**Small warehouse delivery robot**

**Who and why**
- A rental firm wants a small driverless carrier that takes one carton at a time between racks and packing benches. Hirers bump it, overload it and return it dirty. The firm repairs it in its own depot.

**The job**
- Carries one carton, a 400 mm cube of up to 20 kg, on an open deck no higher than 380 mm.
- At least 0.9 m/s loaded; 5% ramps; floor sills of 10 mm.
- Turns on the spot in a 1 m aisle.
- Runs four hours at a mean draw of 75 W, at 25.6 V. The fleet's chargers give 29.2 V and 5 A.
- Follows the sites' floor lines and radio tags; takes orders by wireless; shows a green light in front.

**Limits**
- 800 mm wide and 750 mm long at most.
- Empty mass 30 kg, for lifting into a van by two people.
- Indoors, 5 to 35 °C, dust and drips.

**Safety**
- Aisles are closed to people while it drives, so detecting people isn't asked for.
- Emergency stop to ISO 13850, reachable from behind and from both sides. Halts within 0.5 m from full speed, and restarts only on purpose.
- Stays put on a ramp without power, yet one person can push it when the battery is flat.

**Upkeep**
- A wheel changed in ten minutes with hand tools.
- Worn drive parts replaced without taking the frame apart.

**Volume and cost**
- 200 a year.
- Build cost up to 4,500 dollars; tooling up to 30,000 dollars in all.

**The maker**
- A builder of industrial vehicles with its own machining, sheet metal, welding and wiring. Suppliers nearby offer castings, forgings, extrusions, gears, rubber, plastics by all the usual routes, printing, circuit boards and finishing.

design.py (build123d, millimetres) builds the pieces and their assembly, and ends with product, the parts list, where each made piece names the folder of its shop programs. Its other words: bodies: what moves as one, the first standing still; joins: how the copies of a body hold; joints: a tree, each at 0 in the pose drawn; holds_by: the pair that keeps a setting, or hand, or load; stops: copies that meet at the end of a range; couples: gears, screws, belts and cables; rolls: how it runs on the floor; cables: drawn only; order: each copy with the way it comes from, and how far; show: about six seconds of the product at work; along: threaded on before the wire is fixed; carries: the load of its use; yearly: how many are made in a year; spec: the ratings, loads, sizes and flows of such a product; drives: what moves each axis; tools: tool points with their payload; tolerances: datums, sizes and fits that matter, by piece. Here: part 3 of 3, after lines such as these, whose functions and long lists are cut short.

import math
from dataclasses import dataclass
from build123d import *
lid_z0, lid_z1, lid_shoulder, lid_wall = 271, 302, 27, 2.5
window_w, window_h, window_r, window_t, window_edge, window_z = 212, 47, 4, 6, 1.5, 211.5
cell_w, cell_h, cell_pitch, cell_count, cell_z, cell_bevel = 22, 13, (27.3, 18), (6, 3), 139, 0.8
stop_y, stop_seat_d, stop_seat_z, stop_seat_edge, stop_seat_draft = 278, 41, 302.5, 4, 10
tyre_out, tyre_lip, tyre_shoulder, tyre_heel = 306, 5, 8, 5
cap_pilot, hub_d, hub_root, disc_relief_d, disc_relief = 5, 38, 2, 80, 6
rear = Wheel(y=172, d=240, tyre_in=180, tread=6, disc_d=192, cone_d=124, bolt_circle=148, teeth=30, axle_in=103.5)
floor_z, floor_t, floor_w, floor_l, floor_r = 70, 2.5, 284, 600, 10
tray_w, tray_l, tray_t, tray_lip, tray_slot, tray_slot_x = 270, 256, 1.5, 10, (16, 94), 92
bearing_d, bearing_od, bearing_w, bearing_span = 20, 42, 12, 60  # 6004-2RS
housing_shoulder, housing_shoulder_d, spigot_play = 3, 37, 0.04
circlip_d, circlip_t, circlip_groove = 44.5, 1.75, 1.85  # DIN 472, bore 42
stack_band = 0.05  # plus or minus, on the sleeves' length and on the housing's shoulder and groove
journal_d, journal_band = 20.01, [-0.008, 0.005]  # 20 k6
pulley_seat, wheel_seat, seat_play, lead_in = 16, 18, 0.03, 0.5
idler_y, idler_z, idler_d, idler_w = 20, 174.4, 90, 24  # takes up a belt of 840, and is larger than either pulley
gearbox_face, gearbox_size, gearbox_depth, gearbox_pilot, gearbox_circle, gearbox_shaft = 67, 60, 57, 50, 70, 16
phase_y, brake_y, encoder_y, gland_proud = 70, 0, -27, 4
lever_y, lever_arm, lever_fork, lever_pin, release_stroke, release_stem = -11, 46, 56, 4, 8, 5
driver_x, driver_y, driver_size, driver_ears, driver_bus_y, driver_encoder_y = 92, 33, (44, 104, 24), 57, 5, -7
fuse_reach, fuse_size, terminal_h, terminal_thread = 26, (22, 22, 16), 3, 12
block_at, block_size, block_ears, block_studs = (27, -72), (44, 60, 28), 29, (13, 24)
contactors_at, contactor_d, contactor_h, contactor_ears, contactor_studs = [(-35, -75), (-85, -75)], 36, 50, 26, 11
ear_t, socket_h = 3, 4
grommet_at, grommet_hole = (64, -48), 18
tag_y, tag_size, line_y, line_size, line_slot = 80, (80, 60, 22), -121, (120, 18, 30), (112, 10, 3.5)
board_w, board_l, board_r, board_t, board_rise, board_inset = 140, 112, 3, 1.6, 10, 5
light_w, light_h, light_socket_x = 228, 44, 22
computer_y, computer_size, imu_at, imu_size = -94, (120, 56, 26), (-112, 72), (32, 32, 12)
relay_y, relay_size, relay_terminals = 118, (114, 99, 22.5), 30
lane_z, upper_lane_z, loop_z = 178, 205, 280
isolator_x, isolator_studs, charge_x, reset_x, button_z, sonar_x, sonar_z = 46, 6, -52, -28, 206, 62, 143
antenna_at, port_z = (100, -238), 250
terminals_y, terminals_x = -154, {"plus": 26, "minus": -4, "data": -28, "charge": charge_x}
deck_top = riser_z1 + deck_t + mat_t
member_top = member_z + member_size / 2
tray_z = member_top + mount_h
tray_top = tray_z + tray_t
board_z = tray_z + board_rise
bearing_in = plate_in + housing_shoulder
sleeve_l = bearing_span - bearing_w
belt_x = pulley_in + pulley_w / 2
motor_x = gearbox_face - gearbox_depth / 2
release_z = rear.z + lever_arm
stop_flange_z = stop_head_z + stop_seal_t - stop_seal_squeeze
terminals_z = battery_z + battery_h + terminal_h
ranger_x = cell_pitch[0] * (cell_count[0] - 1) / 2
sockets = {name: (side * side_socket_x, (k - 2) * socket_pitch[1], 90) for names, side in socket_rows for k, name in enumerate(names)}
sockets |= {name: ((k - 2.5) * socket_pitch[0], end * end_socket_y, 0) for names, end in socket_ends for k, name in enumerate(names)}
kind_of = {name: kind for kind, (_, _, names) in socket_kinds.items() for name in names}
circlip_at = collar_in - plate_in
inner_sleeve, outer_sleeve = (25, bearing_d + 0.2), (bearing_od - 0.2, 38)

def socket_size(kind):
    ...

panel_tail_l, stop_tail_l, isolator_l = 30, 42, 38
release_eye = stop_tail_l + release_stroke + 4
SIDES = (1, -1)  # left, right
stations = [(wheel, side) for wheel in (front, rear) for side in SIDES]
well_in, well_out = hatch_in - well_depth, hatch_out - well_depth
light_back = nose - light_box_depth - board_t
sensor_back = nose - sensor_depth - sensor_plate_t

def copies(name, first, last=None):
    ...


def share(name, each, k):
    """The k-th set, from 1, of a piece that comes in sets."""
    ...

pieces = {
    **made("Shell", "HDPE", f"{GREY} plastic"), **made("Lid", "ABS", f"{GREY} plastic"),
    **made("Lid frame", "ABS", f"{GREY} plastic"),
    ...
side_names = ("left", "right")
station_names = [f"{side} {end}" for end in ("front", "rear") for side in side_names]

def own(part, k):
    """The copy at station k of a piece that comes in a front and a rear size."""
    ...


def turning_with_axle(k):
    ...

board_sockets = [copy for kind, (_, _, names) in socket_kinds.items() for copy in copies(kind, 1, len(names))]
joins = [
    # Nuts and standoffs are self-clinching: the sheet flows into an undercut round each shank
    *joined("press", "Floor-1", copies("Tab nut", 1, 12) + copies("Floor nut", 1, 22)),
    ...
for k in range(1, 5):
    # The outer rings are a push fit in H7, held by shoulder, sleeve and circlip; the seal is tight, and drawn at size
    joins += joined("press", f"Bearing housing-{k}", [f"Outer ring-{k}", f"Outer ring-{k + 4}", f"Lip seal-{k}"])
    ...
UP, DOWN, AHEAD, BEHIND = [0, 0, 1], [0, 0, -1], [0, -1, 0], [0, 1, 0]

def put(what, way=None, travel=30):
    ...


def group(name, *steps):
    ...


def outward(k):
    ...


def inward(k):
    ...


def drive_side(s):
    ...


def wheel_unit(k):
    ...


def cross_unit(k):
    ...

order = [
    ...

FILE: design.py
    *drive_side(2), put("@right side", UP, 170), put(share("Tab screw", 6, 2), outward(2)),
    cross_unit(1), put("@cross member 1", UP, 50), cross_unit(2), put("@cross member 2", UP, 60),
    put(share("Member dowel", 2, 1), outward(1), 20), put(share("Member dowel", 2, 2), outward(2), 20),
    put(share("Member screw", 2, 1), outward(1)), put(share("Member screw", 2, 2), outward(2)),
    group("controller", put("Control board-1"), put(board_sockets, UP, 10)),
    group("electronics", put("Electronics tray-1"), put(copies("Standoff", 1, 4), DOWN, 15), put(copies("Tray grommet", 1, 2), UP, 10),
          put(["Computer-1", "Inertial unit-1", "Safety relay-1"], UP, 10), put(copies("Module screw", 5, 14), DOWN),
          put("@controller", UP), put(copies("Board screw", 1, 4), UP)),
    put("@electronics", UP, 110), put(copies("Tray screw", 1, 4), UP), put("Main fuse-1", UP), put("Terminal screw-1", UP),
    put("Belly pan-1", DOWN, 40), put(copies("Pan screw", 1, 8), DOWN), put(copies("Shell gasket", 1, 2), UP, 10),
    group("light", put("Light board-1"), put("Light socket-2", BEHIND, 10)),
    group("sensors", put("Sensor plate-1"), put(["Depth camera-1", *copies("Range sensor", 1, 2)], AHEAD, 10), put(copies("Sensor screw", 5, 10), BEHIND)),
    group("face", put("Bezel-1"), put(copies("Bezel insert", 1, 12), BEHIND, 25), put("Window-1", AHEAD, 10), put("Sensor pane-1", BEHIND),
          put("@light", BEHIND, 10), put(copies("Light screw", 1, 4), BEHIND), put("@sensors", BEHIND), put(copies("Sensor screw", 1, 4), BEHIND)),
    group("hatch", put("Rear hatch-1"), put("Hatch gasket-1", AHEAD), put(["Reset button-1", "Charge socket-1", *copies("Sonar", 1, 2)], BEHIND, 60),
          put(["Release sleeve-1", "Release handle-1"], BEHIND, 80), put(["Stop nut-2", *copies("Panel nut", 1, 4)], AHEAD, 60),
          put("Isolator-1", AHEAD, 80), put(copies("Hatch screw", 7, 8), BEHIND, 40)),
    group("left trim", put("Left panel-1"), put(share("Panel boss", 5, 1), inward(1), 20)),
    group("right trim", put("Right panel-1"), put(share("Panel boss", 5, 2), inward(2), 20)),
    *[group(f"guard {k}", put(f"Rear guard-{k}"), put(share("Trim insert", 2, k), AHEAD, 25)) for k in (1, 2)],
    group("body", put("Shell-1"), put(copies("Rivet nut", 1, 8), DOWN, 15), put(copies("Rivet nut", 9, 14), BEHIND, 15),
          put("@left trim", outward(1)), put(share("Trim screw", 5, 1), inward(1)), put("@right trim", outward(2)), put(share("Trim screw", 5, 2), inward(2)),
          put("@guard 1", BEHIND), put("@guard 2", BEHIND), put(copies("Trim screw", 11, 14), AHEAD),
          put("@face", AHEAD, 40), put(copies("Bezel screw", 1, 4), BEHIND),
          put("@hatch", BEHIND, 90), put(copies("Hatch screw", 1, 6), BEHIND)),
    put("@body", UP, 270), put(copies("Shell screw", 1, 8), DOWN),
    group("lid", put("Lid-1"), put(["Lid frame-1", "Antenna-1"], DOWN, 35), put("Lid seal-1", DOWN, 10),
          put("Lid grommet-1", UP, 10)),
    group("stop", put("Stop post-1"), put("Stop seal-1", UP, 10), put("Stop button-1", UP, 50), put("Stop nut-1", DOWN, 260)),
    group("deck", put("Deck-1"), put("@stop", UP, 10), put(copies("Foot screw", 1, 4), DOWN)),
    put("@lid", UP, 70), put("Riser-1", UP, 35), put("@deck", UP, 10), put(copies("Deck screw", 1, 4), UP), put("Deck mat-1", UP, 10),
    *[step for k in range(1, 5) for step in (wheel_unit(k), put(f"@wheel {k}", outward(k), 170), put(f"Hub cap-{k}", outward(k), 10), put(f"Cap screw-{k}", outward(k)))],
    put("Carton-1", UP, 20),
]


# ---------------------------------------------------------------- harness
def cable(d, colour, *corners):
    """A lead through the corners, each rounded to a little over three diameters."""
    points, bend = [Vector(corner) for corner in corners], 3.3 * d
    ways = [(b - a).normalized() for a, b in zip(points, points[1:])]
    through = [(points[0], ways[0])]
    for corner, before, after in zip(points[1:], ways, ways[1:]):
        setback = bend * math.tan(math.radians(before.get_angle(after)) / 2)
        through += [(corner - before * setback, before), (corner + after * setback, after)]
    through.append((points[-1], ways[-1]))
    return {"d": d, "finish": f"{colour} rubber", "through": [["chassis", [round(v, 2) for v in at], [round(v, 4) for v in way]] for at, way in through]}


def over(start, end, z):
    """Up from one terminal, across at the height z, and down onto the other."""
    return [start, (*start[:2], z), (*end[:2], z), end]


def plug(name):
    return (*sockets[name][:2], board_z + board_t + socket_size(kind_of[name])[2])


def drop(name, z):
    """From a socket at the board's side, over the edge and down through the tray's grommet."""
    x, y, _ = plug(name)
    return over(plug(name), (math.copysign(tray_slot_x, x), y, z), loop_z)


def to_hatch(name, x, z, tail):
    start, y = plug(name), well_out - tail - 20
    return [start, (*start[:2], loop_z), (start[0], tray_l / 2 + 20, loop_z), (x, y, loop_z), (x, y, z), (x, well_out - tail, z)]


def from_battery(start, x, y):
    """Up from a terminal, and back between the front cross member and the tray."""
    z = (member_top + tray_z) / 2
    return [start, (*start[:2], z), (x, y, z)]


def terminal(name):
    return (terminals_x[name], terminals_y, terminals_z)


def to_bezel(name, x, z, back, aside=0):
    start, x = tuple(Vector(plug(name)) + Vector(aside, 0, 0)), x + aside
    return [start, (*start[:2], loop_z), (start[0], -tray_l / 2 - 20, loop_z), (x, -270, loop_z), (x, -270, z), (x, -back, z)]


def block_stud(column, row):
    return (block_at[0] + column * block_studs[0], block_at[1] + row * block_studs[1], floor_z + block_size[2] + socket_h)


def contactor_stud(k, u, v):
    return (contactors_at[k - 1][0] + u * contactor_studs, contactors_at[k - 1][1] + v * contactor_studs, floor_z + contactor_h + socket_h)


fuse_out = (terminals_x["plus"] + fuse_reach, terminals_y, terminals_z + ear_t + fuse_size[2] + socket_h)
stop_tail, stop_lead_z = (0, stop_y, stop_flange_z - stop_tail_l), 242
isolator_in, isolator_out = [(isolator_x + way * isolator_studs, well_in - isolator_l - socket_h, lane_z) for way in (1, -1)]
driver_top, gland_x, bus_z, belly_z = floor_z + driver_size[2] + socket_h, gearbox_face + gland_proud, floor_z + 10, 53
tag_way, line_way = [(grommet_at[0], grommet_at[1] + way * 3) for way in (1, -1)]
sensor_socket = sensor_back - 1

# Rails
#   25.6 V, battery, 30 A fuse on its terminal, isolator -> distribution block: 26 A at peak in 4 mm2 leads
#   29.2 V, charge socket -> the battery's own charge port, which is fused and passes no current outward: 5 A
#   25.6 V drives, block -> contactor 1 -> contactor 2 -> block -> two 15 A drivers: 14.5 A in each motor at peak, 12 A at most from the battery
#   25.6 V logic, the block's 5 A outlet -> control board: 1.8 A for computer, safety relay, coils, brakes, drivers' logic, light, tag reader and line sensor
#   5 V, the board's converter: 0.3 A for range sensors, sonars and inertial unit; 3.3 V from it for the microcontroller
# Stop circuit
#   The safety relay watches both channels of the stop button and of the release handle, in series. It closes only on the reset button,
#   and only while the mirror contacts show both contactors open. Each of its contacts feeds one contactor, one brake and one driver's enable.
#   Its first contact also charges the drivers' capacitors through 47 ohms; the board closes the contactors when it reads them full.
# Loads and inputs
#   each motor: its driver, by the phase cable; each encoder and thermistor: the same driver; each driver: logic supply, CAN and enable from the board
#   contactor coils and brakes: low-side switches on the board, each with a 23 V clamp, so that they drop at once
#   range sensors: an I2C bus each, the left one shared with the inertial unit; sonars: inputs of the board; light board: a low-side switch
#   battery management, tag reader, line sensor, computer: CAN; depth camera: the computer's USB
# About 50 W stay inside and leave by shell, floor and axles, at some 15 K over the room; there is no fan.
cables = [
    cable(4.5, "red", *from_battery(fuse_out, isolator_in[0], -70), (isolator_in[0], -70, lane_z), isolator_in),
    cable(4.5, "red", isolator_out, (*block_stud(1, 1)[:2], lane_z), block_stud(1, 1)),
    cable(4.5, "black", *from_battery(terminal("minus"), *block_stud(1, 0)[:2]), block_stud(1, 0)),
    cable(4.5, "red", *over(block_stud(-1, -1), contactor_stud(1, 0, -1), 146)),
    cable(4.5, "red", *over(contactor_stud(1, 0, 1), contactor_stud(2, 0, 1), 146)),
    cable(4.5, "red", *over(contactor_stud(2, 0, -1), block_stud(-1, 0), 165)),
    cable(4.5, "orange", *from_battery(terminal("charge"), charge_x, -30), (charge_x, -30, lane_z), (charge_x, well_out - panel_tail_l, lane_z)),
    cable(4, "orange", *drop("supply", 165), (*block_stud(1, -1)[:2], 165), block_stud(1, -1)),
    cable(3, "grey", *drop("contactor 1", 195), (*contactor_stud(1, -1, 0)[:2], 195), contactor_stud(1, -1, 0)),
    cable(3, "grey", *drop("contactor 2", upper_lane_z), (*contactor_stud(2, -1, 0)[:2], upper_lane_z), contactor_stud(2, -1, 0)),
    cable(3, "grey", *over(plug("battery"), terminal("data"), loop_z)),
    cable(3, "grey", *drop("line sensor", 155), (*line_way, 155), (*line_way, belly_z), (78, line_y, belly_z), (line_size[0] / 2, line_y, belly_z)),
    cable(3, "grey", *drop("tag reader", 142), (*tag_way, 142), (*tag_way, belly_z), (tag_way[0], tag_y, belly_z), (tag_size[0] / 2, tag_y, belly_z)),
    cable(4, "yellow", *over(plug("stop"), (plug("stop")[0], stop_y - 50, stop_lead_z), loop_z), (0, stop_y, stop_lead_z), stop_tail),
    cable(4, "yellow", *to_hatch("release", 0, release_z + 7, stop_tail_l)),
    cable(5, "yellow", *over(plug("safety relay"), (plug("safety relay")[0], relay_y - relay_terminals, tray_top + relay_size[2] + socket_h), loop_z + 4)),
    cable(3, "grey", *to_hatch("reset", reset_x, button_z, panel_tail_l)),
    *[cable(2, colour, *to_bezel("light", light_socket_x, window_z, light_back - socket_size("Light socket")[2], aside)) for colour, aside in (("red", -1.25), ("black", 1.25))],
    cable(3, "grey", *over(plug("inertial unit"), (*imu_at, tray_top + imu_size[2] + socket_h), loop_z)),
    cable(4, "orange", *over(plug("computer"), (plug("computer")[0], computer_y + 10, tray_top + computer_size[2] + socket_h), loop_z + 6)),
    cable(3.5, "black", (0, computer_y - computer_size[1] / 2, port_z), (0, -270, port_z), (0, -270, cell_z), (0, -sensor_socket, cell_z)),
    cable(2, "black", (computer_size[0] / 2, computer_y, port_z), (antenna_at[0], computer_y, port_z), (*antenna_at, port_z), (*antenna_at, lid_z1 - lid_wall - 2)),
]
for side, name in zip(SIDES, side_names):
    outlet, lane = block_at[0] + side * block_studs[0], side * driver_x
    cables += [
        cable(7, "black", (outlet, block_at[1] + block_size[1] / 2 + 2, bus_z), (outlet, driver_bus_y, bus_z), (lane - side * (driver_size[0] / 2 + 2), driver_bus_y, bus_z)),
        cable(6, "black", (side * gland_x, phase_y, rear.z), (lane, phase_y, rear.z), (lane, phase_y, driver_top)),
        cable(3, "grey", (side * gland_x, encoder_y, rear.z), (lane, encoder_y, rear.z), (lane, driver_encoder_y, rear.z), (lane, driver_encoder_y, driver_top)),
        cable(3, "grey", *drop(f"{name} brake", rear.z), (side * gland_x, brake_y, rear.z)),
        cable(3, "grey", *drop(f"{name} driver", driver_top)),
        cable(3, "grey", *to_bezel(f"{name} ranger", side * ranger_x, cell_z, sensor_socket)),
        cable(3, "grey", *to_hatch(f"{name} sonar", side * sonar_x, sonar_z, panel_tail_l)),
    ]
    # A steel wire with an adjuster hooks each brake's lever to the release handle.
    eyes = Vector(side * motor_x, lever_y + 1.5, release_z), Vector(side * 2, well_out - release_eye, release_z)
    way = [round(v, 4) for v in (eyes[1] - eyes[0]).normalized()]
    cables.append({"d": 1.5, "finish": "steel", "through": [[f"{name} brake lever", list(eyes[0]), way], ["release handle", list(eyes[1]), way]]})

lever_swing = round(math.degrees(release_stroke / lever_arm))

# The sleeves are held to one length, so that the end screw doesn't load the balls, and the groove leaves the circlip its room.
tolerances = {
    **{name: {"datums": [[(od + hole) / 4, 0, 0]], "features": [{"at": [(od + hole) / 4, 0, sleeve_l], "place": stack_band}]}
       for name, (od, hole) in (("Inner sleeve", inner_sleeve), ("Outer sleeve", outer_sleeve))},
    "Bearing housing": {"features": [{"at": [(bearing_od + d) / 4, 0, z], "place": stack_band}
                                     for d, z in ((housing_shoulder_d, housing_shoulder), (circlip_d, circlip_at + circlip_groove))]},
    **{name: {"datums": [[(wheel_seat + hub_d) / 4, 0, tyre_out], [journal_d / 2, 0, bearing_in + bearing_w / 2]],
              "features": [{"at": [journal_d / 2, 0, z + bearing_w / 2], "size": journal_band} for z in (bearing_in, bearing_in + bearing_span)]}
       for name in ("Front axle", "Rear axle")},
}

product = {
    "name": "Small warehouse delivery robot",
    "yearly": 200,
    "pieces": pieces,
    "bodies": {"chassis": ["Floor-1"], **{f"{name} wheel": turning_with_axle(k) for k, name in enumerate(station_names, 1)},
               **{f"{name} idler": [f"Idler roller-{s}"] for s, name in enumerate(side_names, 1)},
               **{f"{name} brake lever": [f"Brake lever-{s}"] for s, name in enumerate(side_names, 1)}, "release handle": ["Release handle-1"]},
    "joins": joins,
    "joints": [{"name": f"{name} wheel", "type": "hinge", "on": "chassis", "moves": f"{name} wheel", "at": [side * bearing_in, wheel.y, wheel.z], "axis": [1, 0, 0]}
               for name, (wheel, side) in zip(station_names, stations)]
              + [{"name": f"{name} idler", "type": "hinge", "on": "chassis", "moves": f"{name} idler", "at": [side * belt_x, idler_y, idler_z], "axis": [1, 0, 0]}
                 for side, name in zip(SIDES, side_names)]
              + [{"name": "brake release", "type": "slide", "on": "chassis", "moves": "release handle", "at": [0, well_out, release_z], "axis": BEHIND,
                  "range": [0, release_stroke], "holds_by": ["Release sleeve-1", "Release handle-1"]}]
              + [{"name": f"{name} brake lever", "type": "hinge", "on": "chassis", "moves": f"{name} brake lever", "at": [side * motor_x, lever_y, rear.z],
                  "axis": [-1, 0, 0], "range": [0, lever_swing]} for side, name in zip(SIDES, side_names)],
    "stops": [{"joint": "brake release", "at": end, "between": ["Release handle-1", "Release sleeve-1"]} for end in (0, release_stroke)],
    "couples": [couple for s, name in enumerate(side_names, 1) for couple in (
        {"follows": f"{name} front wheel", "drive": f"{name} rear wheel", "between": [f"Front pulley-{s}", f"Rear pulley-{s}"], "belt": f"Belt-{s}"},
        # The belt isn't crossed: the idler runs on its back, and so turns the other way
        {"follows": f"{name} idler", "drive": f"{name} rear wheel", "between": [f"Idler roller-{s}", f"Rear pulley-{s}"], "belt": f"Belt-{s}", "crossed": True},
        {"follows": f"{name} brake lever", "drive": "brake release", "ratio": lever_swing / release_stroke, "cable": True})],
    # 200 W at 3000 rpm is 0.64 N m; through 36:1 at 80% it gives 18 N m at 83 rpm, or 1.05 m/s.
    # It tips forward at 0.49 g, or at 0.39 g with the load 50 forward and 65 higher. The brakes give 0.2 x 36 / 0.8 = 9 N m a side,
    # which is 0.28 g, or 0.34 g if they are a fifth too strong; they hold it on a 20% slope.
    # The controller caps the mean of both sides' torques at the same 9 N m, and ramps at 1 m/s2: only a turn, where they oppose, gets more.
    "drives": [{"joint": f"{name} rear wheel", "by": [f"Gearmotor-{s}", f"Gearmotor shaft-{s}"], "rated": 18, "peak": 26, "speed": 500, "brake": True}
               for s, name in enumerate(side_names, 1)],
    "rolls": {"along": AHEAD, "wheels": [[f"{name} wheel", own("tyre", k)] for k, name in enumerate(station_names, 1)]},
    "tools": [{"on": "Deck mat-1", "at": [0, 0, deck_top], "payload_kg": 20}],
    "carries": [{"on": ["Deck mat-1"], "newtons": 200}],
    "cables": cables,
    "order": order,
    "tolerances": tolerances,
    "show": [{"light": True, "seconds": 0.5}, {"move": {"roll": 800}, "seconds": 2.5}, {"move": {"roll": 0}, "seconds": 2.5}],
    "spec": {"grams": 30000, "volts": 25.6, "watts": 75, "run_hours": 4},
}
